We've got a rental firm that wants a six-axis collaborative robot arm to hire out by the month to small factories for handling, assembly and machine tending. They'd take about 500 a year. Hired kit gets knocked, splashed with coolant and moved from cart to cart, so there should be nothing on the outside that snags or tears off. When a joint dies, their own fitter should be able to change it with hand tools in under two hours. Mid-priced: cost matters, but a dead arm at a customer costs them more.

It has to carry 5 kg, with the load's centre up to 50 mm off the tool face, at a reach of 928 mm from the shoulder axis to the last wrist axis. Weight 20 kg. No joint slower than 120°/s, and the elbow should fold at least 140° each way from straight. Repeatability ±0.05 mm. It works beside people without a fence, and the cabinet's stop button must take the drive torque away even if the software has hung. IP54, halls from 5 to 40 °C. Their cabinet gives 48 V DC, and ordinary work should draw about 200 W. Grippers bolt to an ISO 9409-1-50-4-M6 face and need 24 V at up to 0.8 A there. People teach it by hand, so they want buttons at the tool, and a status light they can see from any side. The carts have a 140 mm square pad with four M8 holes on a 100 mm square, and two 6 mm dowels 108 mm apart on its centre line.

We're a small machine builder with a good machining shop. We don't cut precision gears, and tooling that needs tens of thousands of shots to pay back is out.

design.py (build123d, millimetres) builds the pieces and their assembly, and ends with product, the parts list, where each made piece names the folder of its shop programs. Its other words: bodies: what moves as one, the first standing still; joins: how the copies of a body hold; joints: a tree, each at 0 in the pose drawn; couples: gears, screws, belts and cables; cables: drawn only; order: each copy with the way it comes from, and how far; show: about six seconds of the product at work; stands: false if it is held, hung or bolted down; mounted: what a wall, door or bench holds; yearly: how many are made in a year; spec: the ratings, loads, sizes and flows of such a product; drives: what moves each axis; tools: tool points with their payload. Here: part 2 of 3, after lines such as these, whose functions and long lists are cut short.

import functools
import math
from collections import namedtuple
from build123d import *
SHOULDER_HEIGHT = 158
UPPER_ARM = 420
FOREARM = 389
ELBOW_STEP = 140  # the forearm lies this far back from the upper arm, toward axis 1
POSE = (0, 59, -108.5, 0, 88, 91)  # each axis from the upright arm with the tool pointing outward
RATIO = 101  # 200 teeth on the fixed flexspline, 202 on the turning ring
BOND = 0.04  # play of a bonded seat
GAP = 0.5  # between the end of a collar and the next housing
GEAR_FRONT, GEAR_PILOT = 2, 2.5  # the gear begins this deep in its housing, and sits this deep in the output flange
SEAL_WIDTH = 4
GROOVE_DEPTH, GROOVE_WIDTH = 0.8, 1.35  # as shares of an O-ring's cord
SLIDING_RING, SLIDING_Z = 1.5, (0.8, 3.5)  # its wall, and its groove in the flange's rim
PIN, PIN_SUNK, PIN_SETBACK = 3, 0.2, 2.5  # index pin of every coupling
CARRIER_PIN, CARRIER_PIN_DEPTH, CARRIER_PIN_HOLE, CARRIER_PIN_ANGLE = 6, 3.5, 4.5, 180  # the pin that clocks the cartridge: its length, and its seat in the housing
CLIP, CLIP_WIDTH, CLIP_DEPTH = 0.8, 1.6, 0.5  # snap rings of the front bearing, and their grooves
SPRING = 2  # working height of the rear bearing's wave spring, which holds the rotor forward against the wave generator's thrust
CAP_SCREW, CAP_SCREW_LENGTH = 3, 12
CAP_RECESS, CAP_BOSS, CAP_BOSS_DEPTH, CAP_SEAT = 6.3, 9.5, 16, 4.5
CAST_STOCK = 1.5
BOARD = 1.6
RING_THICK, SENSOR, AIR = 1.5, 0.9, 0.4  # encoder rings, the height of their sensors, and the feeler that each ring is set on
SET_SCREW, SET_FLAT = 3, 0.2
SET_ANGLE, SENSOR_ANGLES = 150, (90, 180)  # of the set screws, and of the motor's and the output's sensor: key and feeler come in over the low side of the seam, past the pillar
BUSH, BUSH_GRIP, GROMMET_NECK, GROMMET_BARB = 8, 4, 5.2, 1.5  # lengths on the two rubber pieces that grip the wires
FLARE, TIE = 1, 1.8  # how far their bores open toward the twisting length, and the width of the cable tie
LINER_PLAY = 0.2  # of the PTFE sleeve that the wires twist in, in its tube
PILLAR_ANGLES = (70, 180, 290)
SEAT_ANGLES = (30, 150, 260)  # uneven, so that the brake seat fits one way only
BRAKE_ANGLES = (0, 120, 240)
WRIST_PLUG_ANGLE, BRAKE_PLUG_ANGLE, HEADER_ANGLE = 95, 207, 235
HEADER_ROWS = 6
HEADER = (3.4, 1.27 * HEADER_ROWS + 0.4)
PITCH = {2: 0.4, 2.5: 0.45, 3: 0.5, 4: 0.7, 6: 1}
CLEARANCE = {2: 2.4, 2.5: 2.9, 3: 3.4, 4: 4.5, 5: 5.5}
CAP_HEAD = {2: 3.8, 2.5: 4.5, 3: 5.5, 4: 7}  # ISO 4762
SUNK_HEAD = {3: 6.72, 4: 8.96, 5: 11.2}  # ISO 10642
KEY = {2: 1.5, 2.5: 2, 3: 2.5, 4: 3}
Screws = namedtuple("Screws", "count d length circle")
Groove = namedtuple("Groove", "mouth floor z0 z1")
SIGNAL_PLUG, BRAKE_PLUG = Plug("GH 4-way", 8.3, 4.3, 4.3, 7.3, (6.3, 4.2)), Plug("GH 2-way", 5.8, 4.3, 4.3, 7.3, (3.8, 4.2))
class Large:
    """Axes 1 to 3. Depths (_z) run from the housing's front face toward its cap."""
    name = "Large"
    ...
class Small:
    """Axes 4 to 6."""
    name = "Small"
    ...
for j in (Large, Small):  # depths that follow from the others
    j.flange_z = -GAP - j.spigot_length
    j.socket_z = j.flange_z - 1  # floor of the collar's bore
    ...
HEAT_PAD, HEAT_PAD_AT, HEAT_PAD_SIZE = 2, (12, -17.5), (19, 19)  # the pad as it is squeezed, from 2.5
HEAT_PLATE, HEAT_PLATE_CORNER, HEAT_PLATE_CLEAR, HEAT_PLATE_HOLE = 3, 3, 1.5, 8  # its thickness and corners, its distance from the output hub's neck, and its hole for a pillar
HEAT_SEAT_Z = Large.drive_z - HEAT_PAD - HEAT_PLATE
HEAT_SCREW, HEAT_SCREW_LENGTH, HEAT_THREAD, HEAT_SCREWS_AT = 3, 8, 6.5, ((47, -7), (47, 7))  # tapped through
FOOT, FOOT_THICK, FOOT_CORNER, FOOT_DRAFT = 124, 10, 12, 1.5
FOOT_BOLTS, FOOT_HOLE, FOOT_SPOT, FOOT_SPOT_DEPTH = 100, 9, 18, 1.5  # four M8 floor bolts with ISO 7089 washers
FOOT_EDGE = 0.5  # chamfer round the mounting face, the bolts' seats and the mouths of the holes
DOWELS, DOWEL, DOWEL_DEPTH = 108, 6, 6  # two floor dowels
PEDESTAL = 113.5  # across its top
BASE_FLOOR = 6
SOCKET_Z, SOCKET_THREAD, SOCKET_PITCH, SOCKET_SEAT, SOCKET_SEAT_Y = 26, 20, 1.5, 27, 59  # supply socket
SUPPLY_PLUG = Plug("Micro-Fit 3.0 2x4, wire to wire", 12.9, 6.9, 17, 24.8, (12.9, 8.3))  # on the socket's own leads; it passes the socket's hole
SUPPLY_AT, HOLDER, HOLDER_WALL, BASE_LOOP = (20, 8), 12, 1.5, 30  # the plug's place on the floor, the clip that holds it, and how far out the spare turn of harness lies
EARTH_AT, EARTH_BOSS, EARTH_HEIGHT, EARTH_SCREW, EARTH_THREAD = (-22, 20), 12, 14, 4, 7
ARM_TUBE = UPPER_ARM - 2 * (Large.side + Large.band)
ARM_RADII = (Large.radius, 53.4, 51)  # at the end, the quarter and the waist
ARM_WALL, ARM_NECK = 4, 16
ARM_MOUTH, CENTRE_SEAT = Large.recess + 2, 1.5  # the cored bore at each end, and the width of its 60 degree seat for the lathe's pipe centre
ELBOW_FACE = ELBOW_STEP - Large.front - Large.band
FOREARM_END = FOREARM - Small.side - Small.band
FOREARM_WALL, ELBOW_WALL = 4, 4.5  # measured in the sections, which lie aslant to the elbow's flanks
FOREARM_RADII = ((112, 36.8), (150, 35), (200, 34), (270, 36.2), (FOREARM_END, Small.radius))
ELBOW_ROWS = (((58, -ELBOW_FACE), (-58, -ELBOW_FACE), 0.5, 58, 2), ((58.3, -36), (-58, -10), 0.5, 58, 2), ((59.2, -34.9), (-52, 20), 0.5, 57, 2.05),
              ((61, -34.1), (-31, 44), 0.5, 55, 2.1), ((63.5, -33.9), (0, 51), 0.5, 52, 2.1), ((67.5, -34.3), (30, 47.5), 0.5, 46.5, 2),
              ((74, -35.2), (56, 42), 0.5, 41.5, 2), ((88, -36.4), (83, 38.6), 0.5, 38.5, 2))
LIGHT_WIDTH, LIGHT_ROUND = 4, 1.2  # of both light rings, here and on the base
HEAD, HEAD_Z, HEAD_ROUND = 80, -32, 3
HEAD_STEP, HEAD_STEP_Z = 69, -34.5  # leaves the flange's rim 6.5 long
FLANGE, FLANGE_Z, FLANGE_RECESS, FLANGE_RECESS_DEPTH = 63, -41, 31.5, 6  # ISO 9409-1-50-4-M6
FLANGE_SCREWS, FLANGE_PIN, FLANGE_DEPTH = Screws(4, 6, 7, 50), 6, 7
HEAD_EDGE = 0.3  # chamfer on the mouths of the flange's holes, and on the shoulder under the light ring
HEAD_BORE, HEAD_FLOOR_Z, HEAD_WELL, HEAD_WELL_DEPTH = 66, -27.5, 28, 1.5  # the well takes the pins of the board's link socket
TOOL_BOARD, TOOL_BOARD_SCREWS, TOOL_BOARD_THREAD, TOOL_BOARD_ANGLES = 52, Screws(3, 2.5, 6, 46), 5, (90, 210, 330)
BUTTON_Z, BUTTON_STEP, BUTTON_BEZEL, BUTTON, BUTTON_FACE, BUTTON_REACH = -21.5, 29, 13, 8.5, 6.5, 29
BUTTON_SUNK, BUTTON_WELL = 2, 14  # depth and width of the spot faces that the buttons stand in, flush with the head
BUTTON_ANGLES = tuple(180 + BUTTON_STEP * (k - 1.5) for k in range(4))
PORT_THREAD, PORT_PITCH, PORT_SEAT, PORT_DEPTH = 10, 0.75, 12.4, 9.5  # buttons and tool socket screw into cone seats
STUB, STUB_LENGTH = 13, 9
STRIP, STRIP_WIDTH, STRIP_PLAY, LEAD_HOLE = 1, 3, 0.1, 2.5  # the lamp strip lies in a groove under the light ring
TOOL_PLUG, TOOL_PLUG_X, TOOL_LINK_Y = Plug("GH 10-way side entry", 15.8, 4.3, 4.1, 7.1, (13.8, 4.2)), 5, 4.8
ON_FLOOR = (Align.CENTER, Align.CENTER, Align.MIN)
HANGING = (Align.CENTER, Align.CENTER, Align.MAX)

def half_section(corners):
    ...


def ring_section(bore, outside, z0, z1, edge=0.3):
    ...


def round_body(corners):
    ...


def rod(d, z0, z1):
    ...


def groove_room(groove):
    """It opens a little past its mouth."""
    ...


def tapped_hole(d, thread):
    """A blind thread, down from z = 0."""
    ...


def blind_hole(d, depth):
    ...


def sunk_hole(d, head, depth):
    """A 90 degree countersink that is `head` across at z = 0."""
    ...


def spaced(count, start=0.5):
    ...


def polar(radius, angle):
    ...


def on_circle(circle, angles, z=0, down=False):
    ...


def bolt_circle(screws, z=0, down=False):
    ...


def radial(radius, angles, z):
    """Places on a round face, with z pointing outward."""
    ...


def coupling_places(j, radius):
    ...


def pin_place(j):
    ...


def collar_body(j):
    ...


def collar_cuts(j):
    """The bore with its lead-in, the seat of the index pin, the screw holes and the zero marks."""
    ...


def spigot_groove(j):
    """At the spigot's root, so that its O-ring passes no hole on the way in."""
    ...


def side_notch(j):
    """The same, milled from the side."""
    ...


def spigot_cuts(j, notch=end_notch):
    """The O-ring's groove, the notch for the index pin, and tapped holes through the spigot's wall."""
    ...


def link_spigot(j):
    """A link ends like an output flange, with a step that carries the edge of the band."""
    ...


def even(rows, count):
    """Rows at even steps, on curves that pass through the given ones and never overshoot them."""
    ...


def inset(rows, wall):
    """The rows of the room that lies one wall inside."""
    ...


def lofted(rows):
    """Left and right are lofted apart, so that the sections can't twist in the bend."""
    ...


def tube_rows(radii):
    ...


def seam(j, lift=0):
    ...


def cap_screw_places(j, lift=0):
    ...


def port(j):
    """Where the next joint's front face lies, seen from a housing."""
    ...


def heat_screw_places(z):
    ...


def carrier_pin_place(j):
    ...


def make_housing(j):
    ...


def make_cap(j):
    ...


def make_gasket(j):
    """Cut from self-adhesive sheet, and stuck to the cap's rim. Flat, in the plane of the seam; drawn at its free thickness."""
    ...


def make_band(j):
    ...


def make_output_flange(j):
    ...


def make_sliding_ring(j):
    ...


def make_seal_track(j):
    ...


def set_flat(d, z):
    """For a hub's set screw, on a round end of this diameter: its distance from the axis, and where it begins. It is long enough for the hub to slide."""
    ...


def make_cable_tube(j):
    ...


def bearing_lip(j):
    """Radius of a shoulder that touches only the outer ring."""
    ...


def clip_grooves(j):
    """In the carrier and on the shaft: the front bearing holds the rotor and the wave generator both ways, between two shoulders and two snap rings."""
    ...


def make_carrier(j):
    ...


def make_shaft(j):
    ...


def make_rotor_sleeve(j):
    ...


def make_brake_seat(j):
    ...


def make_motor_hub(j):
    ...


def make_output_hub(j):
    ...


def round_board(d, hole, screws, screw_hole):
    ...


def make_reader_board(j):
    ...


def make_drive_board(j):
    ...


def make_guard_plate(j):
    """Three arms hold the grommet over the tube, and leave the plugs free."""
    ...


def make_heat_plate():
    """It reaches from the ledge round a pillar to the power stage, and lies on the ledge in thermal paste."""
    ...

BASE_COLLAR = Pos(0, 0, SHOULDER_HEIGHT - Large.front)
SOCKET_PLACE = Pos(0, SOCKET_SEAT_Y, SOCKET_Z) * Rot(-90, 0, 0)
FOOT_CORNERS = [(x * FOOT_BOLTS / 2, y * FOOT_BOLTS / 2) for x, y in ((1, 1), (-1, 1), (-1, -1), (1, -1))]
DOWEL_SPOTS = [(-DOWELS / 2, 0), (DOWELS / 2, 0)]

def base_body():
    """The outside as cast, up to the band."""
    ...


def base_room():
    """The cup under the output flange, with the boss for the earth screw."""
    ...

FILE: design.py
def make_base():
    with BuildPart() as base:
        add(base_body())
        add(BASE_COLLAR * collar_body(Large))
        add(base_room(), mode=Mode.SUBTRACT)
        add([BASE_COLLAR * cut for cut in collar_cuts(Large)], mode=Mode.SUBTRACT)
        light_seat = Groove(Large.radius + 2, Large.collar / 2, LIGHT_Z, -Small.band)
        add([BASE_LIGHT * groove_room(groove) for groove in (light_seat, BASE_STRIP_GROOVE)], mode=Mode.SUBTRACT)
        add(BASE_LIGHT * radial(Large.collar / 2, [90], BASE_LEAD_Z)[0] * rod(BASE_LEAD_HOLE, -9, 0.1), mode=Mode.SUBTRACT)
        with Locations(*FOOT_CORNERS):
            add(Pos(0, 0, FOOT_THICK - FOOT_SPOT_DEPTH) * rod(FOOT_SPOT, 0, 6).fuse(sunk_hole(FOOT_HOLE, FOOT_HOLE + 2 * FOOT_EDGE, FOOT_THICK)), mode=Mode.SUBTRACT)
        with Locations(*DOWEL_SPOTS):
            add(Rot(180, 0, 0) * blind_hole(DOWEL, DOWEL_DEPTH + 1), mode=Mode.SUBTRACT)
        chamfer(base.faces().sort_by(Axis.Z)[0].edges(), FOOT_EDGE)
        with Locations(SOCKET_PLACE):
            add(rod(SOCKET_SEAT, 0, 10).fuse(rod(SOCKET_THREAD, -18, 0)), mode=Mode.SUBTRACT)
        with Locations((*EARTH_AT, EARTH_HEIGHT)):
            add(rod(EARTH_BOSS + 2, 0, 3).fuse(tapped_hole(EARTH_SCREW, EARTH_THREAD)), mode=Mode.SUBTRACT)
    return base.part


ARM_ENDS = (Pos(0, 0, 0), Pos(0, 0, ARM_TUBE) * Rot(180, 0, 0))


def waisted(wall=0, margin=0):
    """The upper arm's outline, or that of its room, which stops short of the ends."""
    end, quarter, waist = ARM_RADII
    end -= (end - quarter) * margin / (ARM_TUBE / 4)
    points = [(r - wall, 0, z) for r, z in ((end, margin), (quarter, ARM_TUBE / 4), (waist, ARM_TUBE / 2), (quarter, ARM_TUBE * 3 / 4), (end, ARM_TUBE - margin))]
    return Edge.make_spline(points)


def arm_section(curve, corners):
    """Closes the curve to the axis through corners (r, z), and through their mirror images at the far end."""
    points = [curve @ 0, *((r, 0, z) for r, z in corners), *((r, 0, ARM_TUBE - z) for r, z in corners[::-1]), curve @ 1]
    return Face(Wire([curve, *(Edge.make_line(a, b) for a, b in zip(points, points[1:]))]))


def arm_room_section(beyond=5):
    mouth, end = ARM_MOUTH / 2, Large.flange_z - beyond
    return arm_section(waisted(ARM_WALL, ARM_NECK), [(mouth, 1), (mouth, end), (0, end)])


def centre_seat():
    """Its two corners, from the spigot's end inward. The cone runs on into the cored bore, so that it cleans up on a shifted core."""
    return (ARM_MOUTH / 2 + CENTRE_SEAT, Large.flange_z), (ARM_MOUTH / 2 - CENTRE_SEAT, Large.flange_z + 2 * CENTRE_SEAT / math.tan(math.radians(30)))


def make_upper_arm():
    with BuildPart() as arm:
        revolve(arm_section(waisted(), [(0, 0)]), Axis.Z)
        with Locations(*ARM_ENDS):
            add(link_spigot(Large))
        revolve(arm_room_section(), Axis.Z, mode=Mode.SUBTRACT)
        wide, narrow = centre_seat()
        with Locations(*ARM_ENDS):
            add(round_body([(0, wide[1]), wide, narrow, (0, narrow[1])]), mode=Mode.SUBTRACT)
        add([end * cut for end in ARM_ENDS for cut in spigot_cuts(Large, side_notch)], mode=Mode.SUBTRACT)
    return arm.part


ELBOW_COLLAR = Pos(0, 0, Large.front - ELBOW_STEP) * Rot(0, 180, 0)
WRIST_SPIGOT = Pos(FOREARM, 0, 0) * Rot(0, 0, 180) * port(Small)


def forearm_rows():
    """Along x from axis 3; the elbow opens toward -z."""
    return even([*ELBOW_ROWS, *tube_rows(FOREARM_RADII)], 30)


@functools.cache
def forearm_skin():
    return lofted(forearm_rows())


@functools.cache
def forearm_room():
    """One core from the elbow's collar to the wrist's spigot. It follows the skin's own sections, and the wall thickens toward both ends."""
    mouth, exit_ = Large.spigot / 2 - CAST_STOCK, Small.recess / 2
    collar = [((mouth, -z), (-mouth, -z), 0.5, mouth, 2) for z in (ELBOW_FACE + 45, ELBOW_FACE + 20, ELBOW_FACE + 1)]
    elbow, tube = inset(forearm_rows(), ELBOW_WALL)[2:9], inset(forearm_rows(), FOREARM_WALL)[9:-4]
    throat = [((50, -33), (-52, -13), 0.5, 52, 2), ((54, -31), *elbow[0][1:])]
    wrist = tube_rows(((FOREARM_END - 34, 33.5), (FOREARM_END - 18, 32), (FOREARM_END - 3, exit_), (FOREARM_END + 12, exit_), (FOREARM_END + 27, exit_)))
    return lofted(even([*collar, *throat, *elbow[1:], *tube, *wrist], 44))


def make_forearm():
    with BuildPart() as forearm:
        add(forearm_skin())
        add([ELBOW_COLLAR * collar_body(Large), WRIST_SPIGOT * link_spigot(Small)])
        add(forearm_room(), mode=Mode.SUBTRACT)
        add([*(ELBOW_COLLAR * cut for cut in collar_cuts(Large)), *(WRIST_SPIGOT * cut for cut in spigot_cuts(Small))], mode=Mode.SUBTRACT)
    return forearm.part


LIGHT_Z = -Small.band - LIGHT_WIDTH
STRIP_Z = LIGHT_Z + 0.7
STRIP_GROOVE = Groove(Small.collar / 2, Small.collar / 2 - STRIP - STRIP_PLAY, STRIP_Z - STRIP_PLAY, STRIP_Z + STRIP_WIDTH + STRIP_PLAY)
LEAD_Z = STRIP_Z + LEAD_HOLE / 2
BASE_LIGHT = BASE_COLLAR * Pos(0, 0, Small.band - Large.band)  # from here the base's light ring and strip have the same depths as the head's
BASE_STRIP_GROOVE = STRIP_GROOVE._replace(mouth=Large.collar / 2, floor=Large.collar / 2 - STRIP - STRIP_PLAY)
BASE_LEAD_HOLE, BASE_LEAD_Z = 2, STRIP_Z + 1  # it stays under the floor of the collar's bore


def head_profile():
    """From the tool face back to the collar."""
    recess, flange, step, head, collar, bore = FLANGE_RECESS / 2, FLANGE / 2 - 0.01, HEAD_STEP / 2, HEAD / 2, Small.collar / 2, Small.spigot / 2
    return [(0, FLANGE_Z + FLANGE_RECESS_DEPTH), (recess, FLANGE_Z + FLANGE_RECESS_DEPTH), (recess, FLANGE_Z, 0.5), (flange, FLANGE_Z, 0.8), (flange, HEAD_STEP_Z), (step, HEAD_STEP_Z, 0.8),
            (step, HEAD_Z), (head, HEAD_Z), (head, LIGHT_Z, HEAD_EDGE), (collar, LIGHT_Z), (collar, -GAP, 0.3), (bore, -GAP, 0.4), (bore, Small.socket_z), (HEAD_BORE / 2, Small.socket_z),
            (HEAD_BORE / 2, HEAD_FLOOR_Z), (HEAD_WELL / 2, HEAD_FLOOR_Z), (HEAD_WELL / 2, HEAD_FLOOR_Z - HEAD_WELL_DEPTH), (0, HEAD_FLOOR_Z - HEAD_WELL_DEPTH)]


def make_tool_head():
    with BuildPart() as head:
        revolve(half_section(head_profile()), Axis.Z)
        fillet(head.edges().filter_by(GeomType.CIRCLE).filter_by_position(Axis.Z, HEAD_Z - 0.1, HEAD_Z + 0.1).sort_by(SortBy.RADIUS)[-1], HEAD_ROUND)
        add([groove_room(STRIP_GROOVE), *collar_cuts(Small)[1:]], mode=Mode.SUBTRACT)
        with Locations(*bolt_circle(FLANGE_SCREWS, FLANGE_Z, down=True)):
            add(tapped_hole(FLANGE_SCREWS.d, FLANGE_DEPTH), mode=Mode.SUBTRACT)
        with Locations(*on_circle(FLANGE_SCREWS.circle, [0], FLANGE_Z, down=True)):
            add(blind_hole(FLANGE_PIN, FLANGE_DEPTH), mode=Mode.SUBTRACT)
        chamfer(head.edges().group_by(Axis.Z)[0].filter_by(lambda edge: edge.radius < FLANGE_PIN), HEAD_EDGE)
        with Locations(*on_circle(TOOL_BOARD_SCREWS.circle, TOOL_BOARD_ANGLES, HEAD_FLOOR_Z)):
            add(tapped_hole(TOOL_BOARD_SCREWS.d, TOOL_BOARD_THREAD), mode=Mode.SUBTRACT)
        button_seats = radial(HEAD / 2 - BUTTON_SUNK, BUTTON_ANGLES, BUTTON_Z)
        with Locations(*button_seats):
            add(rod(BUTTON_WELL, 0, 6), mode=Mode.SUBTRACT)
        with Locations(*radial(HEAD / 2, [0], BUTTON_Z), *button_seats):
            add(sunk_hole(PORT_THREAD, PORT_SEAT, PORT_DEPTH), mode=Mode.SUBTRACT)
        with Locations(*radial(Small.collar / 2, [180], LEAD_Z)):
            add(rod(LEAD_HOLE, -8, 0.1), mode=Mode.SUBTRACT)
    return head.part


def light_ring_profile(j, root):
    """It slides down the collar and over the sunk lamp strip, to a shoulder. Its flanks rise at 45 degrees from the radius of the body (root) and from that of the band, so that nothing catches on it. The inside has 1 degree of draft."""
    bore, top, rise = j.collar / 2 + 0.1, -Small.band, (LIGHT_WIDTH + j.radius - root) / 2
    return [(bore, LIGHT_Z), (root, LIGHT_Z), (root + rise, LIGHT_Z + rise), (j.radius, top), (bore + 0.07, top)]


def make_light_ring(j, root):
    with BuildPart() as ring:
        revolve(half_section(light_ring_profile(j, root)), Axis.Z)
        fillet(ring.edges().filter_by(GeomType.CIRCLE).sort_by(SortBy.RADIUS)[-1], LIGHT_ROUND)
    return ring.part


def make_tool_board():
    return round_board(TOOL_BOARD, 0, on_circle(TOOL_BOARD_SCREWS.circle, TOOL_BOARD_ANGLES), TOOL_BOARD_SCREWS.d + 0.2)


# ================================================================ bought pieces, to their catalogue sizes
def turned(*sections):
    with BuildPart() as piece:
        for section_ in sections:
            revolve(section_, Axis.Z)
    return piece.part


def with_holes(section_, places, hole):
    with BuildPart() as piece:
        revolve(section_, Axis.Z)
        with Locations(*places):
            add(hole, mode=Mode.SUBTRACT)
    return piece.part


def screw_with_socket(corners, key, top, depth):
    with BuildPart() as screw:
        revolve(half_section(corners), Axis.Z)
        with BuildSketch(Plane.XY.offset(top)):
            RegularPolygon(key / 2, 6, major_radius=False)
        extrude(amount=-depth, mode=Mode.SUBTRACT)
    return screw.part


def shank(d, length):
    return [(0, -length), (d / 2, -length, 0.12 * d)]


@functools.cache
def make_cap_screw(d, length):
    return screw_with_socket([*shank(d, length), (d / 2, 0), (CAP_HEAD[d] / 2, 0), (CAP_HEAD[d] / 2, d, 0.1 * d), (0, d)], KEY[d], d, 0.55 * d)


@functools.cache
def make_sunk_screw(d, length):
    return screw_with_socket([*shank(d, length), (d / 2, (d - SUNK_HEAD[d]) / 2), (SUNK_HEAD[d] / 2, 0), (0, 0)], (d + 1) / 2, 0, 0.44 * d)


@functools.cache
def make_button_screw(d, length):
    return screw_with_socket([*shank(d, length), (d / 2, 0), (0.95 * d, 0), (0.95 * d, 0.08 * d), (0.87 * d, 0.22 * d), (0.4 * d, 0.55 * d), (0, 0.55 * d)], KEY[d] - 0.5, 0.55 * d, 0.33 * d)


@functools.cache
def make_set_screw(d, length):
    return screw_with_socket([*shank(d, length), (d / 2, 0), (0, 0)], d / 2, 0, d / 2)


@functools.cache
def make_pin(length):
    return turned(half_section([(0, 0), (PIN / 2, 0, 0.3), (PIN / 2, length, 0.3), (0, length)]))


def o_ring_groove(j, bore, z, way):
    """Corners of a face groove, from the inside outward."""
    inner, outer, floor = bore / 2 - 0.1, bore / 2 + GROOVE_WIDTH * j.cord, z + way * GROOVE_DEPTH * j.cord
    return [(inner, z), (inner, floor), (outer, floor), (outer, z)]


@functools.cache
def make_o_ring(bore, cord):
    with BuildPart() as ring:
        Torus((bore + cord) / 2, cord / 2)
    return ring.part


@functools.cache
def make_rigid_ring(j):
    bore, outside = j.mesh / 2 + 0.1, j.rigid_ring / 2
    corners = [(bore, GEAR_FRONT), *o_ring_groove(j, j.ring_seal, GEAR_FRONT, 1), (outside, GEAR_FRONT, 0.4), (outside, j.ring_z), (bore, j.ring_z)]
    return with_holes(half_section(corners), bolt_circle(j.ring_screws), rod(j.ring_screws.d, GEAR_FRONT, j.ring_z))


def roller_track(j, play):
    """The crossed rollers are drawn as a ridge on the inner race, and the bearing's own seal is left out"""
    r, middle, roller = j.race / 2 + play, (j.ring_z + j.race_z) / 2, (j.race_z - j.ring_z) / 6
    return [(r, middle - roller), (r + roller * 0.8, middle), (r, middle + roller)]


@functools.cache
def make_inner_race(j):
    bore, outside, end = j.mesh / 2 + 1, j.race / 2, j.race_z - 0.5
    return turned(half_section([(bore, j.ring_z), (outside, j.ring_z), *roller_track(j, 0), (outside, end), (bore, end)]))


@functools.cache
def make_outer_race(j):
    bore, outside = j.race / 2 + 0.04, j.gear / 2
    corners = [(bore, j.ring_z), (outside, j.ring_z, 0.4), (outside, j.race_z), (bore, j.race_z), *roller_track(j, 0.04)[::-1]]
    return with_holes(half_section(corners), bolt_circle(j.gear_screws), rod(CLEARANCE[j.gear_screws.d], j.ring_z, j.race_z))


@functools.cache
def make_flexspline(j):
    cup, wall, brim, outside = j.mesh / 2, j.mesh / 125, j.hat / 2, j.gear / 2
    corners = [(cup - wall, GEAR_FRONT + 0.5), (cup, GEAR_FRONT + 0.5), (cup, j.race_z), (outside, j.race_z), (outside, j.hat_z), *o_ring_groove(j, j.hat_seal, j.hat_z, -1)[::-1],
               (brim, j.hat_z, 0.3), (brim, j.race_z + wall), (cup - wall, j.race_z + wall)]
    return with_holes(half_section(corners), bolt_circle(j.gear_screws), rod(CLEARANCE[j.gear_screws.d], j.race_z, j.hat_z))


@functools.cache
def make_wave_generator(j):
    """The cam with its flexible bearing, a nose for the lip seal and a pilot for the motor shaft. The oval is drawn round, and the gear without teeth"""
    outside, pilot, tip, front = j.mesh / 2 - j.mesh / 125 - 0.04, j.bearing.bore / 2, GEAR_FRONT - SEAL_WIDTH - 0.7, GEAR_FRONT + 0.8
    corners = [(j.cam_bore / 2, tip), (j.cam_nose / 2, tip, 0.6), (j.cam_nose / 2, front), (outside, front, 0.3), (outside, j.ring_z, 0.3), (pilot, j.ring_z, 0.3),
               (pilot, j.shaft_z[0]), (j.shaft_bore / 2, j.shaft_z[0]), (j.shaft_bore / 2, j.cam_z), (j.cam_bore / 2, j.cam_z)]
    return with_holes(half_section(corners), bolt_circle(j.cam_screws), rod(j.cam_screws.d + 0.2, j.cam_z, j.shaft_z[0]))


@functools.cache
def make_stator(j):
    bore, outside, turns_in, turns_out = j.stator_bore / 2, (j.stator - BOND) / 2, j.winding_bore / 2, j.winding / 2
    front, rear = j.stack_z - j.overhang, j.stack_end + j.overhang
    with BuildPart() as stator:
        revolve(half_section([(turns_in, front, 1.5), (turns_out, front, 1.5), (turns_out, j.stack_z), (outside, j.stack_z, 0.3), (outside, j.stack_end), (turns_out, j.stack_end),
                              (turns_out, rear, 0.8), (turns_in, rear, 0.8), (turns_in, j.stack_end), (bore, j.stack_end), (bore, j.stack_z), (turns_in, j.stack_z)]), Axis.Z)
        with Locations((j.carrier / 2 - 0.5, 0, rear)):  # the block that the leads leave from
            Box((j.carrier - j.winding) / 2 + 1.5, j.notch - 0.3, j.overhang - 0.5, align=(Align.MAX, Align.CENTER, Align.MAX))
    return stator.part


@functools.cache
def make_plain_ring(bore, outside, z0, z1, edge=0.3):
    return turned(ring_section(bore, outside, z0, z1, edge))


@functools.cache
def make_bearing_rings(bearing):
    """The balls are drawn as a ridge on the inner ring"""
    bore, outside, width = bearing.bore / 2, bearing.outside / 2, bearing.width
    ring = (outside - bore) * 0.35

    track = [(bore + ring, width * 0.3), (outside - ring, width * 0.3), (outside - ring, width * 0.7), (bore + ring, width * 0.7)]
    inner = [(bore, 0, 0.3), (bore + ring, 0), *track, (bore + ring, width), (bore, width, 0.3)]
    split_, groove = bore + ring + 0.02, outside - ring + 0.02
    outer = [(split_, 0), (outside, 0, 0.3), (outside, width, 0.3), (split_, width), (split_, width * 0.7 + 0.02), (groove, width * 0.7 + 0.02), (groove, width * 0.3 - 0.02), (split_, width * 0.3 - 0.02)]
    return turned(half_section(inner)), turned(half_section(outer))


@functools.cache
def make_snap_ring(groove):
    """It lies on the groove's floor, against the bearing."""
    free_edge = groove.floor + math.copysign(CLIP_WIDTH, groove.mouth - groove.floor)
    with BuildPart() as ring:
        revolve(half_section([(groove.floor, groove.z1 - CLIP), (free_edge, groove.z1 - CLIP), (free_edge, groove.z1), (groove.floor, groove.z1)]), Axis.Z, 345)
    return ring.part


@functools.cache
def make_wave_spring(j):
    """At its working height, and drawn 0.2 into the seat that it presses on."""
    rise, steps = (SPRING + 0.2 - j.spring.strip) / 2, 12 * j.spring.waves

    def edge(r):
        return Edge.make_spline([(*polar(r, 360 * k / steps), rise * (1 + math.cos(2 * math.pi * j.spring.waves * k / steps))) for k in range(1, steps)])
    with BuildPart() as spring:
        add(Solid.extrude(Face.make_surface_from_curves(edge(bearing_lip(j) - 0.6), edge(j.bearing.outside / 2 - 0.1)), (0, 0, j.spring.strip)))
    return spring.part


@functools.cache
def make_lip_seal(bore, outside):
    """The lip is drawn a little into its shaft."""
    lip, case = bore / 2 - 0.1, outside / 2 + 0.05
    return turned(half_section([(lip + 0.5, 0), (case, 0, 0.3), (case, SEAL_WIDTH, 0.3), (case - 0.9, SEAL_WIDTH), (case - 0.9, 1.2), (lip + 1.2, 1.2), (lip + 1.2, 3.4), (lip + 0.5, 3.4), (lip, 2.7)]))


def brake_disc_z(j):
    return j.brake_z + 3, j.brake_z + 5


def brake_head_z(j):
    return j.brake_z + j.brake_screws.length - (j.seat_z - j.carrier_z) + 1


@functools.cache
def make_brake(j):
    """End plate, armature and magnet body, with the friction disc between the first two."""
    bore, outside, room, end, (z0, z1) = j.bearing.bore / 2 + 0.5, j.brake / 2, j.brake_disc / 2 + 0.5, j.brake_z + j.brake_length, brake_disc_z(j)
    corners = [(bore, j.brake_z), (outside, j.brake_z, 0.4), (outside, end, 0.5), (bore, end), (bore, z1 + 0.1), (room, z1 + 0.1), (room, z0 - 0.1), (bore, z0 - 0.1)]
    d = j.brake_screws.d
    return with_holes(half_section(corners), on_circle(j.brake_screws.circle, BRAKE_ANGLES), rod(CLEARANCE[d], j.brake_z, end).fuse(rod(CAP_HEAD[d] + 0.5, brake_head_z(j), end)))


@functools.cache
def make_brake_disc(j):
    z0, z1 = brake_disc_z(j)
    with BuildPart() as disc:
        with BuildSketch(Plane.XY.offset(z0)):
            Circle(j.brake_disc / 2)
            with BuildSketch(mode=Mode.SUBTRACT):
                Circle(j.bearing.bore / 2 - 0.15)
                Rectangle(j.brake, j.flats + 0.06, mode=Mode.INTERSECT)
        extrude(amount=z1 - z0)
    return disc.part


def pillar_thread(j):
    return j.pillar_stud - 0.5


@functools.cache
def make_pillar(j, length):
    with BuildPart() as pillar:
        with BuildSketch():
            RegularPolygon(j.pillar_flats / 2, 6, major_radius=False, rotation=30)
        extrude(amount=length)
        revolve(half_section([*shank(j.pillar, j.pillar_stud), (j.pillar / 2, 0), (0, 0)]), Axis.Z)
        add(rod(j.pillar, length - pillar_thread(j), length), mode=Mode.SUBTRACT)
    return pillar.part


@functools.cache
def make_heat_pad():
    """The parts on the board's underside sink into it."""
    with BuildPart() as pad:
        with BuildSketch():
            with Locations(HEAT_PAD_AT):
                RectangleRounded(*HEAT_PAD_SIZE, HEAT_PLATE_CORNER)
            Circle(Large.neck / 2 + HEAT_PLATE_CLEAR, mode=Mode.SUBTRACT)
        extrude(amount=HEAT_PAD)
    return pad.part


def liner_sizes(j):
    """Bore, outside and ends. It stands on the bush, passes the hub and the drive board, and ends just under the grommet."""
    outside = j.tube_bore - LINER_PLAY
    return outside - 2 * j.liner_wall, outside, j.boss_z + BUSH, j.plate_z - GROMMET_BARB - 0.5


def slit_rubber(corners):
    """Slit along one side, to go round wires that have their plugs on."""
    with BuildPart() as piece:
        revolve(half_section(corners), Axis.Z)
        Box(30, 0.1, 30, align=(Align.MIN, Align.CENTER, Align.CENTER), mode=Mode.SUBTRACT)
    return piece.part


@functools.cache
def make_bush(j):
    """Its collar lies on z = 0. It is 3 % over the tube's bore, which squeezes it onto the wires, and its flare lets their twist fade out."""
    bore, outside = j.bundle / 2, 1.03 * j.tube_bore / 2
    return slit_rubber([(bore, -BUSH_GRIP), (bore + FLARE, -BUSH), (outside, -BUSH, 0.3), (outside, 0), (outside + 1.5, 0), (outside + 1.5, 1.2, 0.4), (bore, 1.2, 0.5)])


def grommet_neck(j):
    return j.bundle / 2 + 1.3


@functools.cache
def make_grommet(j):
    """Its collar lies on z = 0, and its barb under the guard plate. A cable tie draws its neck onto the wires; below the neck the bore flares."""
    bore, outside, neck, length = j.bundle / 2, 1.03 * j.grommet / 2, grommet_neck(j), j.plate + GROMMET_BARB
    return slit_rubber([(bore, 1.2), (bore + FLARE, -length), (j.grommet / 2 - 0.3, -length), (outside + 0.5, -j.plate - 0.3), (outside + 0.5, -j.plate), (outside, -j.plate), (outside, 0), (outside + 1.5, 0),
                        (outside + 1.5, 1.2, 0.4), (neck, 1.2), (neck, GROMMET_NECK, 0.3), (bore, GROMMET_NECK, 0.5)])


@functools.cache
def make_cable_tie(j):
    """Drawn 0.2 into the neck, with its tail cut off."""
    bore = grommet_neck(j) - 0.2
    with BuildPart() as tie:
        revolve(ring_section(2 * bore, 2 * bore + 1.8, -TIE / 2, TIE / 2, 0.1), Axis.Z)
        with Locations((bore + 0.5, 0, 0)):
            Box(2.8, 3.4, 3.4, align=(Align.MIN, Align.CENTER, Align.CENTER))
    return tie.part


def plug_outline(plug):
    """What goes into the socket, along y; one corner is cut off as the key. Contacts and latch are left out"""
    y, x = (min(own, room - 1.4) / 2 for own, room in zip(plug.head, (plug.length, plug.width)))
    return Face(Wire.make_polygon([(-x, -y), (x, -y), (x, y - 1), (x - 1, y), (-x, y)]))


@functools.cache
def make_socket(plug):
    with BuildPart() as socket:
        Box(plug.width, plug.length, plug.height, align=ON_FLOOR)
        extrude(Pos(0, 0, 2) * plug_outline(plug), plug.height, dir=(0, 0, 1), mode=Mode.SUBTRACT)
    return socket.part


@functools.cache
def make_plug(plug):
    with BuildPart() as body:
        extrude(Pos(0, 0, 2) * plug_outline(plug), plug.mated - 2, dir=(0, 0, 1))
        with Locations((0, 0, plug.mated)):
            Box(plug.head[1], plug.head[0], plug.mated - plug.height - 0.2, align=HANGING)
    return body.part


@functools.cache
def make_header(height):
    with BuildPart() as header:
        Box(*HEADER, height, align=ON_FLOOR)
    return header.part


def make_supply_socket():
    r = SOCKET_THREAD / 2
    corners = [(0, -15), (r - 2, -15), (r - 2, -12), (r, -12, 0.8), (r, 0), (r + 3, 0), (r + 3, 3, 0.8), (r - 1.5, 3, 0.4), (r - 1.5, -6), (r - 3.5, -6), (r - 3.5, 1.5), (0, 1.5)]
    return with_holes(half_section(corners), [Pos(), *on_circle(8, spaced(7))], rod(1.8, -5, 2))

def make_plug_holder():
    """Two jaws on a self-adhesive foot; they are drawn 0.1 into the plug's housing."""
    inside, height = SUPPLY_PLUG.length - 0.2, HOLDER_WALL + SUPPLY_PLUG.width
    with BuildPart() as holder:
        Box(inside + 2 * HOLDER_WALL, HOLDER, height + 1.5, align=ON_FLOOR)
        Box(2 * inside, HOLDER, HOLDER_WALL, align=ON_FLOOR)
        with BuildSketch(Plane.XZ):
            half = [(inside / 2, HOLDER_WALL), (inside / 2, height), (inside / 2 - 0.4, height + 0.3), (inside / 2 + 0.4, height + 1.5)]
            Polygon(*half, *((-x, z) for x, z in half[::-1]), align=None)
        extrude(amount=HOLDER, both=True, mode=Mode.SUBTRACT)
    return holder.part


def port_body():
    """The threaded end and cone that buttons and tool socket share."""
    r, inner = PORT_THREAD / 2, BUTTON_REACH - HEAD / 2
    return [(0, inner), (r - 1, inner), (r - 1, inner + 3), (r, inner + 3, 0.4), (r, r - PORT_SEAT / 2), (PORT_SEAT / 2, 0)]


def make_button_bezel():
    return turned(half_section([*port_body(), (BUTTON_BEZEL / 2, 0.3), (BUTTON_BEZEL / 2, 0.9), (BUTTON / 2 + 0.9, 1.8), (BUTTON / 2, 1.8), (BUTTON / 2, -2), (0, -2)]))


def make_button():
    """A coloured rim round a steel face."""
    return turned(half_section([(0, -2), (BUTTON / 2, -2), (BUTTON / 2, 1.8, 0.2), (BUTTON_FACE / 2, 1.8), (BUTTON_FACE / 2, 0), (0, 0)]))


def make_button_face():
    return turned(half_section([(0, 0), (BUTTON_FACE / 2, 0), (BUTTON_FACE / 2, 2, 0.2), (0, 2)]))


def make_tool_socket():
    return turned(half_section([*port_body(), (PORT_SEAT / 2, 1.5), (4, 1.5), (4, STUB_LENGTH - 2, 0.4), (3, STUB_LENGTH - 2), (3, 2), (0, 2)]))


def make_socket_cap():
    return turned(half_section([(3.9, 1.5), (STUB / 2, 1.5, 0.3), (STUB / 2, STUB_LENGTH, 0.8), (0, STUB_LENGTH), (0, STUB_LENGTH - 1.5), (3.9, STUB_LENGTH - 1.5)]))


def make_earth_lug():
    with BuildPart() as lug:
        with BuildSketch():
            Circle(4)
            with Locations((6, 0)):
                Rectangle(10, 4)
            Circle(EARTH_SCREW / 2 + 0.15, mode=Mode.SUBTRACT)
        extrude(amount=0.8)
        with Locations((9, 0, 0)):
            Box(4, 4, 3, align=ON_FLOOR)
    return lug.part


# ================================================================ where everything stands
WRIST_STEP = Small.side + Small.band + Small.front
HOUSING_1 = Pos(0, 0, SHOULDER_HEIGHT) * Rot(0, 0, POSE[0])
HOUSING_2 = HOUSING_1 * port(Large) * Rot(0, 0, 180 - POSE[1]) * Pos(0, 0, Large.front)
HOUSING_3 = HOUSING_2 * Pos(UPPER_ARM, 0, 0) * Rot(0, 0, 180)
FOREARM_PLACE = HOUSING_3 * Pos(0, 0, -ELBOW_STEP) * Rot(0, 0, 180 - POSE[2]) * Rot(180, 0, 0)
HOUSING_4 = FOREARM_PLACE * Pos(FOREARM, 0, 0) * Rot(0, 0, 180)
HOUSING_5 = HOUSING_4 * Pos(0, 0, -WRIST_STEP) * Rot(0, 0, 180 + POSE[3]) * Rot(0, -90, 0)
HOUSING_6 = HOUSING_5 * Pos(0, 0, -WRIST_STEP) * Rot(0, 0, 180 + POSE[4]) * Rot(0, -90, 0)
TOOL = HOUSING_6 * Pos(0, 0, -Small.front) * Rot(0, 0, POSE[5])
TOOL_BOARD_Z = HEAD_FLOOR_Z + 1
TOOL_BOARD_TOP = TOOL * Pos(0, 0, TOOL_BOARD_Z + BOARD)
TOOL_PLUG_PLACES = [TOOL_BOARD_TOP * place for place in radial(TOOL_PLUG_X, (0, 180), TOOL_PLUG.width / 2)]
TOOL_LINK_PLACES = [TOOL_BOARD_TOP * Pos(0, side * TOOL_LINK_Y) for side in (-1, 1)]  # power, signals
EARTH_PLACE = Pos(*EARTH_AT, EARTH_HEIGHT)
HOLDER_PLACE = Pos(SUPPLY_AT[0], SUPPLY_AT[1] - SUPPLY_PLUG.height / 2, BASE_FLOOR)
SUPPLY_PLACE = Pos(*SUPPLY_AT, BASE_FLOOR + HOLDER_WALL + SUPPLY_PLUG.width / 2) * Rot(90, 0, 90)
SET_TURN = Rot(0, 0, SET_ANGLE - 180)  # of rotor and cable tube

# number, size, the housing's place and link, the output's place and link, and which way the axis counts
Joint_ = namedtuple("Joint_", "number size housing link output output_link sense")
JOINTS = (Joint_(1, Large, HOUSING_1, "shoulder", BASE_COLLAR, "base", 1),
          Joint_(2, Large, HOUSING_2, "upper arm", HOUSING_1 * port(Large), "shoulder", -1),
          Joint_(3, Large, HOUSING_3, "upper arm", FOREARM_PLACE * ELBOW_COLLAR, "forearm", -1),
          Joint_(4, Small, HOUSING_4, "forearm", HOUSING_5 * port(Small), "wrist 1", 1),
          Joint_(5, Small, HOUSING_5, "wrist 1", HOUSING_6 * port(Small), "wrist 2", 1),
          Joint_(6, Small, HOUSING_6, "wrist 2", TOOL, "tool", 1))
LINKS = ("base", "shoulder", "upper arm", "forearm", "wrist 1", "wrist 2", "tool")

# size, the collar's place and link, and the piece that has the collar
Coupling = namedtuple("Coupling", "size place link collar")
COUPLINGS = (Coupling(Large, BASE_COLLAR, "base", "Base-1"),
             Coupling(Large, JOINTS[1].output, "shoulder", "Large housing-1"),
             Coupling(Large, HOUSING_2 * port(Large), "upper arm", "Large housing-2"),
             Coupling(Large, HOUSING_3 * port(Large), "upper arm", "Large housing-3"),
             Coupling(Large, JOINTS[2].output, "forearm", "Forearm-1"),
             Coupling(Small, HOUSING_4 * port(Small), "forearm", "Small housing-1"),
             Coupling(Small, JOINTS[3].output, "wrist 1", "Small housing-2"),
             Coupling(Small, JOINTS[4].output, "wrist 2", "Small housing-3"),
             Coupling(Small, TOOL, "tool", "Tool head-1"))


def front_face(joint):
    return joint.housing * Pos(0, 0, -joint.size.front)


def level(z):
    return [Pos(0, 0, z)]


def sockets(j):
    """On the drive board, by use: the type and the places. Power (link) and signals have one socket toward the side port, and one toward the tube.
    The large board has a fused outlet for the thinner wires of the wrist as well."""
    link, signal = ([Pos(j.plug_x, y), *on_circle(j.plug_circle, [angle])] for y, angle in zip(j.port_y, j.axis_angles))
    wrist = {"wrist": (Small.link_plug, on_circle(j.plug_circle, [WRIST_PLUG_ANGLE]))} if j is Large else {}
    return {"link": (j.link_plug, link), "signal": (SIGNAL_PLUG, signal), "motor": (j.motor_plug, [Pos(j.plug_x, j.motor_y)]),
            "brake": (BRAKE_PLUG, on_circle(j.board - 10, [BRAKE_PLUG_ANGLE])), **wrist}


def feeds_wrist(joint):
    return joint is JOINTS[2]


def plugged(joint, use):
    """The sockets that have a plug: the elbow passes the power on by its fused outlet, and the other joints by their second link socket."""
    spare = use == ("link" if feeds_wrist(joint) else "wrist")
    places = sockets(joint.size)[use][1]
    return places[:-1] if spare else places


def header_place(j):
    return on_circle(j.plug_circle + 6, [HEADER_ANGLE])[0]


def made(j, folder, material, finish):
    return {"folder": f"{j.name.lower()}_{folder}", "material": material, "finish": finish}


def bought(name, finish, material, grams, threads=(), **more):
    return {"bought": name, "finish": finish, "material": material, "grams": grams, **({"threads": list(threads)} if threads else {}), **more}


def connector_entry(half, plug):
    return bought(f"keyed {half} {plug.name}", "white plastic" if half == "plug" else "black plastic", "PA6", round(plug.length * plug.width * plug.height / 600, 1))


def thread(d, place, length, male=False, pitch=None):
    return {"male": male, "d": d, "pitch": pitch or PITCH[d], "from": xyz(place), "to": xyz(place * Pos(0, 0, length))}


def xyz(place):
    return [round(v, 4) for v in place.position]


def way(place, direction=(0, 0, 1)):
    return [round(v, 6) for v in (place * Pos(*direction)).position - place.position]


SILVER, ORANGE, GREY = "#bcc0c6 paint", "#ff8a1f plastic", "#98a1ab plastic"
Kind = namedtuple("Kind", "make rides places entry")


@functools.cache
def module(j):
    """Each kind of piece in a joint: its shape, what it turns with, its places from the front face, and how it is made or bought."""
    here, centre, board_top = level(0), Pos(0, 0, j.front), Pos(0, 0, j.drive_z + BOARD)
    gear = f"strain wave reducer size {25 if j is Large else 14}, {RATIO}:1, hat type with crossed roller bearing"
    motor = f"frameless servo motor {j.stator} x {j.stack}, 48 V, {j.motor_torque} N m at {j.rated_amps} A, {j.peak_amps} A peak, with a winding thermistor"
    brake = f"spring-applied brake {j.brake} x {j.brake_length}, 48 V {j.brake_watts} W, {j.brake_torque} N m"
    ring_threads = [thread(j.ring_screws.d, place, j.ring_z - GEAR_FRONT) for place in bolt_circle(j.ring_screws, GEAR_FRONT)]
    bearings, anodised = [Pos(0, 0, z) for z in j.bearing_z], ("aluminium 6061-T6", "aluminium")

    def cap_screws(s, rides, places):
        return Kind(lambda: make_cap_screw(s.d, s.length), rides, places, {"bought": f"ISO4762 M{s.d}x{s.length}"})

    def set_screw(length, rides, seat, z):
        return Kind(lambda: make_set_screw(SET_SCREW, length), rides, radial(set_flat(seat, z)[0] + length, [180], z), {"bought": f"ISO4026 M{SET_SCREW}x{length}"})

    def bearing(b, ring, rides, places):
        return Kind(lambda: make_bearing_rings(b)[ring], rides, places, bought(f"ball bearing {b.name}-2RS C3 {b.bore} x {b.outside} x {b.width}", "steel", "bearing steel 100Cr6", b.grams / 2))

    def o_ring(bore, rides, z):
        return Kind(lambda: make_o_ring(bore, j.cord), rides, level(z), {"bought": f"ORING {bore}x{j.cord}"})

    def lip_seal(bore, outside, rides, place):
        return Kind(lambda: make_lip_seal(bore, outside), rides, [place], bought(f"rotary shaft seal {bore} x {outside} x {SEAL_WIDTH}", "black rubber", "rubber NBR", outside / 12))

    def snap_ring(groove, name, rides):
        return Kind(lambda: make_snap_ring(groove), rides, here, bought(f"snap ring for a {2 * groove.mouth:g} {name}, {CLIP} thick", "blackened steel", "spring steel", groove.mouth / 15, flexible=True))

    def encoder(rides, z):
        name = f"absolute encoder ring {j.encoder[0]} x {j.encoder[1]} x {RING_THICK}, magnetic, two tracks of {j.pole_pairs} and {j.pole_pairs - 1} pole pairs"
        return Kind(lambda: make_plain_ring(*j.encoder, 0, RING_THICK, 0.15), rides, level(z), bought(name, "dark grey plastic", "bonded ferrite", j.encoder[1] / 12))

    def pillar(k, z):
        length = j.pillars[k]
        threads = [thread(j.pillar, Pos(), -j.pillar_stud, male=True), thread(j.pillar, Pos(0, 0, length), -pillar_thread(j))]
        return Kind(lambda: make_pillar(j, length), "housing", on_circle(j.pillar_circle, PILLAR_ANGLES, z), bought(f"hex standoff M{j.pillar} x {length}, male-female", "zinc steel", "steel", length * j.pillar / 20, threads))

    def rubber(make, name, rides, place):
        return Kind(lambda: make(j), rides, [place], bought(name, "black rubber", "rubber EPDM", j.tube_bore / 10))

    def connector(use, plug, places):
        return {f"{use} socket": Kind(lambda: make_socket(plug), "housing", [board_top * place for place in places], connector_entry("socket", plug)),
                f"{use} plug": Kind(lambda: make_plug(plug), "housing", lambda joint: [board_top * place for place in plugged(joint, use)], connector_entry("plug", plug))}

    def steel(make, kind, name, rides, finish="steel", threads=()):
        return Kind(lambda: make(j), rides, here, bought(name, finish, "steel", j.grams[kind], threads))

    def own(make, rides, places, *how):
        return Kind(lambda: make(j), rides, places, made(j, *how))

    cooling = {
        "heat plate": Kind(make_heat_plate, "housing", level(HEAT_SEAT_Z), made(j, "heat_plate", "aluminium 1050-H14", "aluminium")),
        "heat pad": Kind(make_heat_pad, "housing", level(HEAT_SEAT_Z + HEAT_PLATE), bought("ultra-soft thermal gap pad 2.5 thick, 6 W/mK, insulating, self-adhesive", "grey plastic", "silicone", 2.5)),
        "heat screw": cap_screws(Screws(2, HEAT_SCREW, HEAT_SCREW_LENGTH, None), "housing", heat_screw_places(HEAT_SEAT_Z + HEAT_PLATE)),
    } if j is Large else {}
    return cooling | {
        "housing": own(make_housing, "housing", [centre], "housing", "aluminium A356", SILVER),
        "seal track": own(make_seal_track, "housing", here, "seal_track", "aluminium 6061-T6", "#55575a anodised aluminium"),
        "carrier pin": Kind(lambda: make_pin(CARRIER_PIN), "housing", [carrier_pin_place(j) * Pos(0, 0, -CARRIER_PIN_DEPTH)], {"bought": f"ISO2338 {PIN}x{CARRIER_PIN}"}),
        "gasket": own(make_gasket, "housing", [centre * seam(j).location], "gasket", "foam", "#5a5d62 plastic"),
        "cap screw": Kind(lambda: make_button_screw(CAP_SCREW, CAP_SCREW_LENGTH), "housing", [centre * place for place in cap_screw_places(j, CAP_SEAT)],
                          {"bought": f"ISO7380 M{CAP_SCREW}x{CAP_SCREW_LENGTH}", "finish": "blackened steel"}),
        # gear
        "flexspline": steel(make_flexspline, "flexspline", gear, "housing"),
        "outer race": steel(make_outer_race, "outer race", gear, "housing"),
        "inner race": steel(make_inner_race, "inner race", gear, "output"),
        "rigid ring": steel(make_rigid_ring, "rigid ring", gear, "output", "blackened steel", ring_threads),
        "wave generator": steel(make_wave_generator, "wave generator", gear, "rotor"),
        "gear screw": cap_screws(j.gear_screws, "housing", bolt_circle(j.gear_screws, j.ring_z, down=True)),
        "cam screw": cap_screws(j.cam_screws, "rotor", bolt_circle(j.cam_screws, j.cam_z, down=True)),
        "carrier O-ring": o_ring(j.hat_seal, "housing", j.hat_z - 0.4 * j.cord),
        # output
        "output flange": own(make_output_flange, "output", here, "output_flange", "aluminium 7075-T6", "aluminium"),
        "flange screw": cap_screws(j.ring_screws, "output", bolt_circle(j.ring_screws, j.web_z, down=True)),
        "flange O-ring": o_ring(j.ring_seal, "output", GEAR_FRONT + 0.4 * j.cord),
        "front seal": lip_seal(j.cam_nose, j.front_seal, "output", Pos(0, 0, GEAR_FRONT - SEAL_WIDTH)),
        "rim O-ring": o_ring(j.rim_seal, "output", sum(SLIDING_Z) / 2),
        "sliding ring": Kind(lambda: make_sliding_ring(j), "output", here, made(j, "sliding_ring", "PTFE", "#a8905a plastic") | {"flexible": True}),
        "cable tube": own(make_cable_tube, "tube", here, "cable_tube", "stainless steel 304", "stainless steel"),
        "tube liner": Kind(lambda: make_plain_ring(*liner_sizes(j), 0.1), "tube", here, bought(f"PTFE sleeving {liner_sizes(j)[0]:g} x {liner_sizes(j)[1]:g}", "white plastic", "PTFE", j.grams["liner"])),
        "tube grommet": rubber(make_bush, f"slit strain relief bush {j.tube_bore} for a bundle of {j.bundle}", "output", Pos(0, 0, j.boss_z) * Rot(180, 0, 0)),
        # motor
        "motor carrier": own(make_carrier, "housing", here, "motor_carrier", *anodised),
        "shaft seal": lip_seal(j.bearing.bore, j.shaft_seal, "housing", Pos(0, 0, j.nose_z + SEAL_WIDTH) * Rot(180, 0, 0)),
        "stator": steel(make_stator, "stator", motor, "housing", "copper"),
        "rotor": Kind(lambda: make_plain_ring(j.rotor_seat + BOND, j.rotor, j.stack_z, j.stack_end), "rotor", here, bought(motor, "blackened steel", "steel", j.grams["rotor"])),
        "motor shaft": own(make_shaft, "rotor", here, "motor_shaft", "alloy steel 42CrMo4", "steel"),
        "rotor sleeve": own(make_rotor_sleeve, "rotor", here, "rotor_sleeve", "stainless steel 303", "stainless steel"),
        "bearing inner ring": bearing(j.bearing, 0, "rotor", bearings),
        "bearing outer ring": bearing(j.bearing, 1, "housing", bearings),
        "tube bearing inner ring": bearing(j.tube_bearing, 0, "output", level(j.tube_bearing_z)),
        "tube bearing outer ring": bearing(j.tube_bearing, 1, "rotor", level(j.tube_bearing_z)),
        "bore snap ring": snap_ring(clip_grooves(j)[0], "bore", "housing"),
        "shaft snap ring": snap_ring(clip_grooves(j)[1], "shaft", "rotor"),
        "wave washer": Kind(lambda: make_wave_spring(j), "housing", level(j.washer_z),
                            bought(f"wave spring for a {j.bearing.name} bearing, {j.spring.free} free, {j.spring.newtons} N at {SPRING} working height", "steel", "spring steel", j.bearing.grams / 24, flexible=True)),
        # brake
        "brake seat": own(make_brake_seat, "housing", here, "brake_seat", *anodised),
        "seat screw": cap_screws(j.seat_screws, "housing", on_circle(j.seat_screws.circle, SEAT_ANGLES, j.seat_z)),
        "brake": steel(make_brake, "brake", brake, "housing", "zinc steel"),
        "brake disc": steel(make_brake_disc, "brake disc", brake, "rotor", "brown plastic"),
        "brake screw": cap_screws(j.brake_screws, "housing", on_circle(j.brake_screws.circle, BRAKE_ANGLES, brake_head_z(j))),
        # encoders
        "motor hub": own(make_motor_hub, "rotor", here, "motor_hub", *anodised),
        "motor encoder ring": encoder("rotor", j.motor_ring_z),
        "motor set screw": set_screw(6, "rotor", j.shaft_end, j.motor_set_z),
        "output hub": own(make_output_hub, "tube", here, "output_hub", *anodised),
        "output encoder ring": encoder("tube", j.output_ring_z),
        "output set screw": set_screw(4, "tube", j.tube, j.output_set_z),
        # boards
        "long pillar": pillar(0, j.seat_z),
        "reader board": own(make_reader_board, "housing", level(j.reader_z), "reader_board", "FR4", "green plastic"),
        # two halves, one soldered to each board, that part when the drive board is lifted; drawn as one
        "header": Kind(lambda: make_header(j.pillars[1]), "housing", [Pos(0, 0, j.reader_z + BOARD) * header_place(j)], bought(f"stacking connector 2 x {HEADER_ROWS}, {j.pillars[1]} high", "black plastic", "PA6", 0.7)),
        "short pillar": pillar(1, j.reader_z + BOARD),
        "drive board": own(make_drive_board, "housing", level(j.drive_z), "drive_board", "FR4", "green plastic"),
        **{kind: k for use, (plug, places) in sockets(j).items() for kind, k in connector(use, plug, places).items()},
        "top pillar": pillar(2, j.drive_z + BOARD),
        "guard plate": own(make_guard_plate, "housing", level(j.plate_z), "guard_plate", "aluminium 5052-H32", "aluminium"),
        "plate grommet": rubber(make_grommet, f"slit grommet {j.grommet} with a neck, for a bundle of {j.bundle}", "housing", Pos(0, 0, j.plate_z + j.plate)),
        "cable tie": Kind(lambda: make_cable_tie(j), "housing", [Pos(0, 0, j.plate_z + j.plate + GROMMET_NECK - 2) * Rot(0, 0, 270)],
                          bought(f"cable tie {TIE} wide", "white plastic", "PA6", 0.1, flexible=True)),
        "plate screw": cap_screws(Screws(3, j.pillar, j.plate_screw, j.pillar_circle), "housing", on_circle(j.pillar_circle, PILLAR_ANGLES, j.plate_z + j.plate)),
    }


def places_in(joint, kind):
    places = module(joint.size)[kind].places
    return places(joint) if callable(places) else places


def copies(j, kind):
    """Every copy of one kind in the three joints of a size."""
    make, rides, *_ = module(j)[kind]
    shape, turn = make(), SET_TURN if rides in ("rotor", "tube") else Pos()
    return [(joint.output if rides == "output" else front_face(joint)) * turn * place * shape for joint in JOINTS if joint.size is j for place in places_in(joint, kind)]


def index_pins(j):
    return [c.place * pin_place(j) * Pos(0, 0, -PIN_SUNK - j.pin) * make_pin(j.pin) for c in COUPLINGS if c.size is j]


def coupling_seals(j):
    groove = spigot_groove(j)
    return [c.place * Pos(0, 0, (groove.z0 + groove.z1) / 2) * make_o_ring(j.spigot_seal, j.cord) for c in COUPLINGS if c.size is j]


def coupling_screws(j):
    return [c.place * place * make_sunk_screw(j.coupling.d, j.coupling.length) for c in COUPLINGS if c.size is j for place in coupling_places(j, j.collar / 2)]


if __name__ == "__main__":
    bezel, button, button_face = make_button_bezel(), make_button(), make_button_face()
    button_places = [TOOL * place for place in radial(HEAD / 2 - BUTTON_SUNK, BUTTON_ANGLES, BUTTON_Z)]
    stub_place = TOOL * radial(HEAD / 2, [0], BUTTON_Z)[0]
    assembly = Compound(children=[
        Pos(0, 0, 0) * make_base(),  # Base-1
        SOCKET_PLACE * make_supply_socket(),  # Supply socket-1
        HOLDER_PLACE * make_plug_holder(),  # Supply clip-1
        SUPPLY_PLACE * make_socket(SUPPLY_PLUG),  # Inline socket-1
        SUPPLY_PLACE * make_plug(SUPPLY_PLUG),  # Inline plug-1
        EARTH_PLACE * make_earth_lug(),  # Earth lug-1
        EARTH_PLACE * Pos(0, 0, 0.8) * make_cap_screw(EARTH_SCREW, 6),  # Earth screw-1
        BASE_LIGHT * make_light_ring(Large, PEDESTAL / 2),  # Base light ring-1
        BASE_LIGHT * make_plain_ring(2 * BASE_STRIP_GROOVE.floor, 2 * (BASE_STRIP_GROOVE.floor + STRIP), STRIP_Z, STRIP_Z + STRIP_WIDTH, 0.1),  # Base lamp strip-1
        COUPLINGS[2].place * make_upper_arm(),  # Upper arm-1
        FOREARM_PLACE * make_forearm(),  # Forearm-1
        HOUSING_1 * make_cap(Large),  # Shoulder cap-1
        *[place * make_cap(Large) for place in (HOUSING_2, HOUSING_3)],  # Large cap
        *[place * make_cap(Small) for place in (HOUSING_4, HOUSING_5, HOUSING_6)],  # Small cap
        BASE_COLLAR * make_band(Large),  # Base ring-1
        *[c.place * make_band(Large) for c in COUPLINGS[1:5]],  # Large band
        *[c.place * make_band(Small) for c in COUPLINGS[5:]],  # Small band
        *coupling_screws(Large),  # Large coupling screw
        *coupling_screws(Small),  # Small coupling screw
        *index_pins(Large),  # Large index pin
        *index_pins(Small),  # Small index pin
        *coupling_seals(Large),  # Large coupling O-ring
        *coupling_seals(Small),  # Small coupling O-ring
        *copies(Large, "housing"),  # Large housing
        *copies(Large, "seal track"),  # Large seal track
        *copies(Large, "carrier pin"),  # Large carrier pin
        *copies(Large, "gasket"),  # Large gasket
        *copies(Large, "cap screw"),  # Large cap screw
        *copies(Large, "flexspline"),  # Large flexspline
        *copies(Large, "outer race"),  # Large outer race
        *copies(Large, "inner race"),  # Large inner race
        *copies(Large, "rigid ring"),  # Large rigid ring
        *copies(Large, "wave generator"),  # Large wave generator
        *copies(Large, "gear screw"),  # Large gear screw
        *copies(Large, "cam screw"),  # Large cam screw
        *copies(Large, "carrier O-ring"),  # Large carrier O-ring
        *copies(Large, "output flange"),  # Large output flange
        *copies(Large, "flange screw"),  # Large flange screw
        *copies(Large, "flange O-ring"),  # Large flange O-ring
        *copies(Large, "front seal"),  # Large front seal
        *copies(Large, "rim O-ring"),  # Large rim O-ring
        *copies(Large, "sliding ring"),  # Large sliding ring
        *copies(Large, "cable tube"),  # Large cable tube
        *copies(Large, "tube liner"),  # Large tube liner
        *copies(Large, "tube grommet"),  # Large tube grommet
        *copies(Large, "motor carrier"),  # Large motor carrier
        *copies(Large, "shaft seal"),  # Large shaft seal
        *copies(Large, "stator"),  # Large stator
        *copies(Large, "rotor"),  # Large rotor
        *copies(Large, "motor shaft"),  # Large motor shaft
        *copies(Large, "rotor sleeve"),  # Large rotor sleeve
        *copies(Large, "bearing inner ring"),  # Large bearing inner ring
        *copies(Large, "bearing outer ring"),  # Large bearing outer ring
        *copies(Large, "tube bearing inner ring"),  # Large tube bearing inner ring
        *copies(Large, "tube bearing outer ring"),  # Large tube bearing outer ring
        *copies(Large, "bore snap ring"),  # Large bore snap ring
        *copies(Large, "shaft snap ring"),  # Large shaft snap ring
        *copies(Large, "wave washer"),  # Large wave washer
        *copies(Large, "brake seat"),  # Large brake seat
        *copies(Large, "seat screw"),  # Large seat screw
        *copies(Large, "brake"),  # Large brake
        *copies(Large, "brake disc"),  # Large brake disc
        *copies(Large, "brake screw"),  # Large brake screw
        *copies(Large, "motor hub"),  # Large motor hub
        *copies(Large, "motor encoder ring"),  # Large motor encoder ring
        *copies(Large, "motor set screw"),  # Large motor set screw
        *copies(Large, "output hub"),  # Large output hub
        *copies(Large, "output encoder ring"),  # Large output encoder ring
        *copies(Large, "output set screw"),  # Large output set screw
        *copies(Large, "long pillar"),  # Large long pillar
        *copies(Large, "reader board"),  # Large reader board
        *copies(Large, "header"),  # Large header
        *copies(Large, "short pillar"),  # Large short pillar
        *copies(Large, "heat plate"),  # Large heat plate
        *copies(Large, "heat pad"),  # Large heat pad
        *copies(Large, "heat screw"),  # Large heat screw
        *copies(Large, "drive board"),  # Large drive board
        *copies(Large, "link socket"),  # Large link socket
        *copies(Large, "link plug"),  # Large link plug
        *copies(Large, "signal socket"),  # Large signal socket
        *copies(Large, "signal plug"),  # Large signal plug
        *copies(Large, "motor socket"),  # Large motor socket
        *copies(Large, "motor plug"),  # Large motor plug
        *copies(Large, "brake socket"),  # Large brake socket
        *copies(Large, "brake plug"),  # Large brake plug
        *copies(Large, "wrist socket"),  # Large wrist socket
        *copies(Large, "wrist plug"),  # Large wrist plug
        *copies(Large, "top pillar"),  # Large top pillar
        *copies(Large, "guard plate"),  # Large guard plate
        *copies(Large, "plate grommet"),  # Large plate grommet
        *copies(Large, "cable tie"),  # Large cable tie
        *copies(Large, "plate screw"),  # Large plate screw
        *copies(Small, "housing"),  # Small housing
        *copies(Small, "seal track"),  # Small seal track
        *copies(Small, "carrier pin"),  # Small carrier pin
        *copies(Small, "gasket"),  # Small gasket
        *copies(Small, "cap screw"),  # Small cap screw
        *copies(Small, "flexspline"),  # Small flexspline
        *copies(Small, "outer race"),  # Small outer race
        *copies(Small, "inner race"),  # Small inner race
        *copies(Small, "rigid ring"),  # Small rigid ring
        *copies(Small, "wave generator"),  # Small wave generator
        *copies(Small, "gear screw"),  # Small gear screw
        *copies(Small, "cam screw"),  # Small cam screw
        *copies(Small, "carrier O-ring"),  # Small carrier O-ring
        *copies(Small, "output flange"),  # Small output flange
        *copies(Small, "flange screw"),  # Small flange screw
        *copies(Small, "flange O-ring"),  # Small flange O-ring
        *copies(Small, "front seal"),  # Small front seal
        *copies(Small, "rim O-ring"),  # Small rim O-ring
        *copies(Small, "sliding ring"),  # Small sliding ring
        *copies(Small, "cable tube"),  # Small cable tube
        *copies(Small, "tube liner"),  # Small tube liner
        *copies(Small, "tube grommet"),  # Small tube grommet
        *copies(Small, "motor carrier"),  # Small motor carrier
        *copies(Small, "shaft seal"),  # Small shaft seal
        *copies(Small, "stator"),  # Small stator
        *copies(Small, "rotor"),  # Small rotor
        *copies(Small, "motor shaft"),  # Small motor shaft
        *copies(Small, "rotor sleeve"),  # Small rotor sleeve
        *copies(Small, "bearing inner ring"),  # Small bearing inner ring
        *copies(Small, "bearing outer ring"),  # Small bearing outer ring
        *copies(Small, "tube bearing inner ring"),  # Small tube bearing inner ring
        *copies(Small, "tube bearing outer ring"),  # Small tube bearing outer ring
        *copies(Small, "bore snap ring"),  # Small bore snap ring
        *copies(Small, "shaft snap ring"),  # Small shaft snap ring
        *copies(Small, "wave washer"),  # Small wave washer
        *copies(Small, "brake seat"),  # Small brake seat
        *copies(Small, "seat screw"),  # Small seat screw
        *copies(Small, "brake"),  # Small brake
        *copies(Small, "brake disc"),  # Small brake disc
        *copies(Small, "brake screw"),  # Small brake screw
        *copies(Small, "motor hub"),  # Small motor hub
        *copies(Small, "motor encoder ring"),  # Small motor encoder ring
        *copies(Small, "motor set screw"),  # Small motor set screw
        *copies(Small, "output hub"),  # Small output hub
        *copies(Small, "output encoder ring"),  # Small output encoder ring
        *copies(Small, "output set screw"),  # Small output set screw
        *copies(Small, "long pillar"),  # Small long pillar
        *copies(Small, "reader board"),  # Small reader board
        *copies(Small, "header"),  # Small header
        *copies(Small, "short pillar"),  # Small short pillar
        *copies(Small, "drive board"),  # Small drive board
        *copies(Small, "link socket"),  # Small link socket
        *copies(Small, "link plug"),  # Small link plug
        *copies(Small, "signal socket"),  # Small signal socket
        *copies(Small, "signal plug"),  # Small signal plug
        *copies(Small, "motor socket"),  # Small motor socket
        *copies(Small, "motor plug"),  # Small motor plug
        *copies(Small, "brake socket"),  # Small brake socket
        *copies(Small, "brake plug"),  # Small brake plug
        *copies(Small, "top pillar"),  # Small top pillar
        *copies(Small, "guard plate"),  # Small guard plate
        *copies(Small, "plate grommet"),  # Small plate grommet
        *copies(Small, "cable tie"),  # Small cable tie
        *copies(Small, "plate screw"),  # Small plate screw
        TOOL * make_tool_head(),  # Tool head-1
        TOOL * make_light_ring(Small, HEAD / 2),  # Light ring-1
        TOOL * make_plain_ring(2 * STRIP_GROOVE.floor, 2 * (STRIP_GROOVE.floor + STRIP), STRIP_Z, STRIP_Z + STRIP_WIDTH, 0.1),  # Lamp strip-1
        *[place * bezel for place in button_places],  # Button bezel
        button_places[0] * button,  # Green button-1
        button_places[1] * button,  # Yellow button-1
        button_places[2] * button,  # Blue button-1
        button_places[3] * button,  # Red button-1
        *[place * button_face for place in button_places],  # Button face
        stub_place * make_tool_socket(),  # Tool socket-1
        stub_place * make_socket_cap(),  # Socket cap-1
        TOOL * Pos(0, 0, TOOL_BOARD_Z) * make_tool_board(),  # Tool board-1
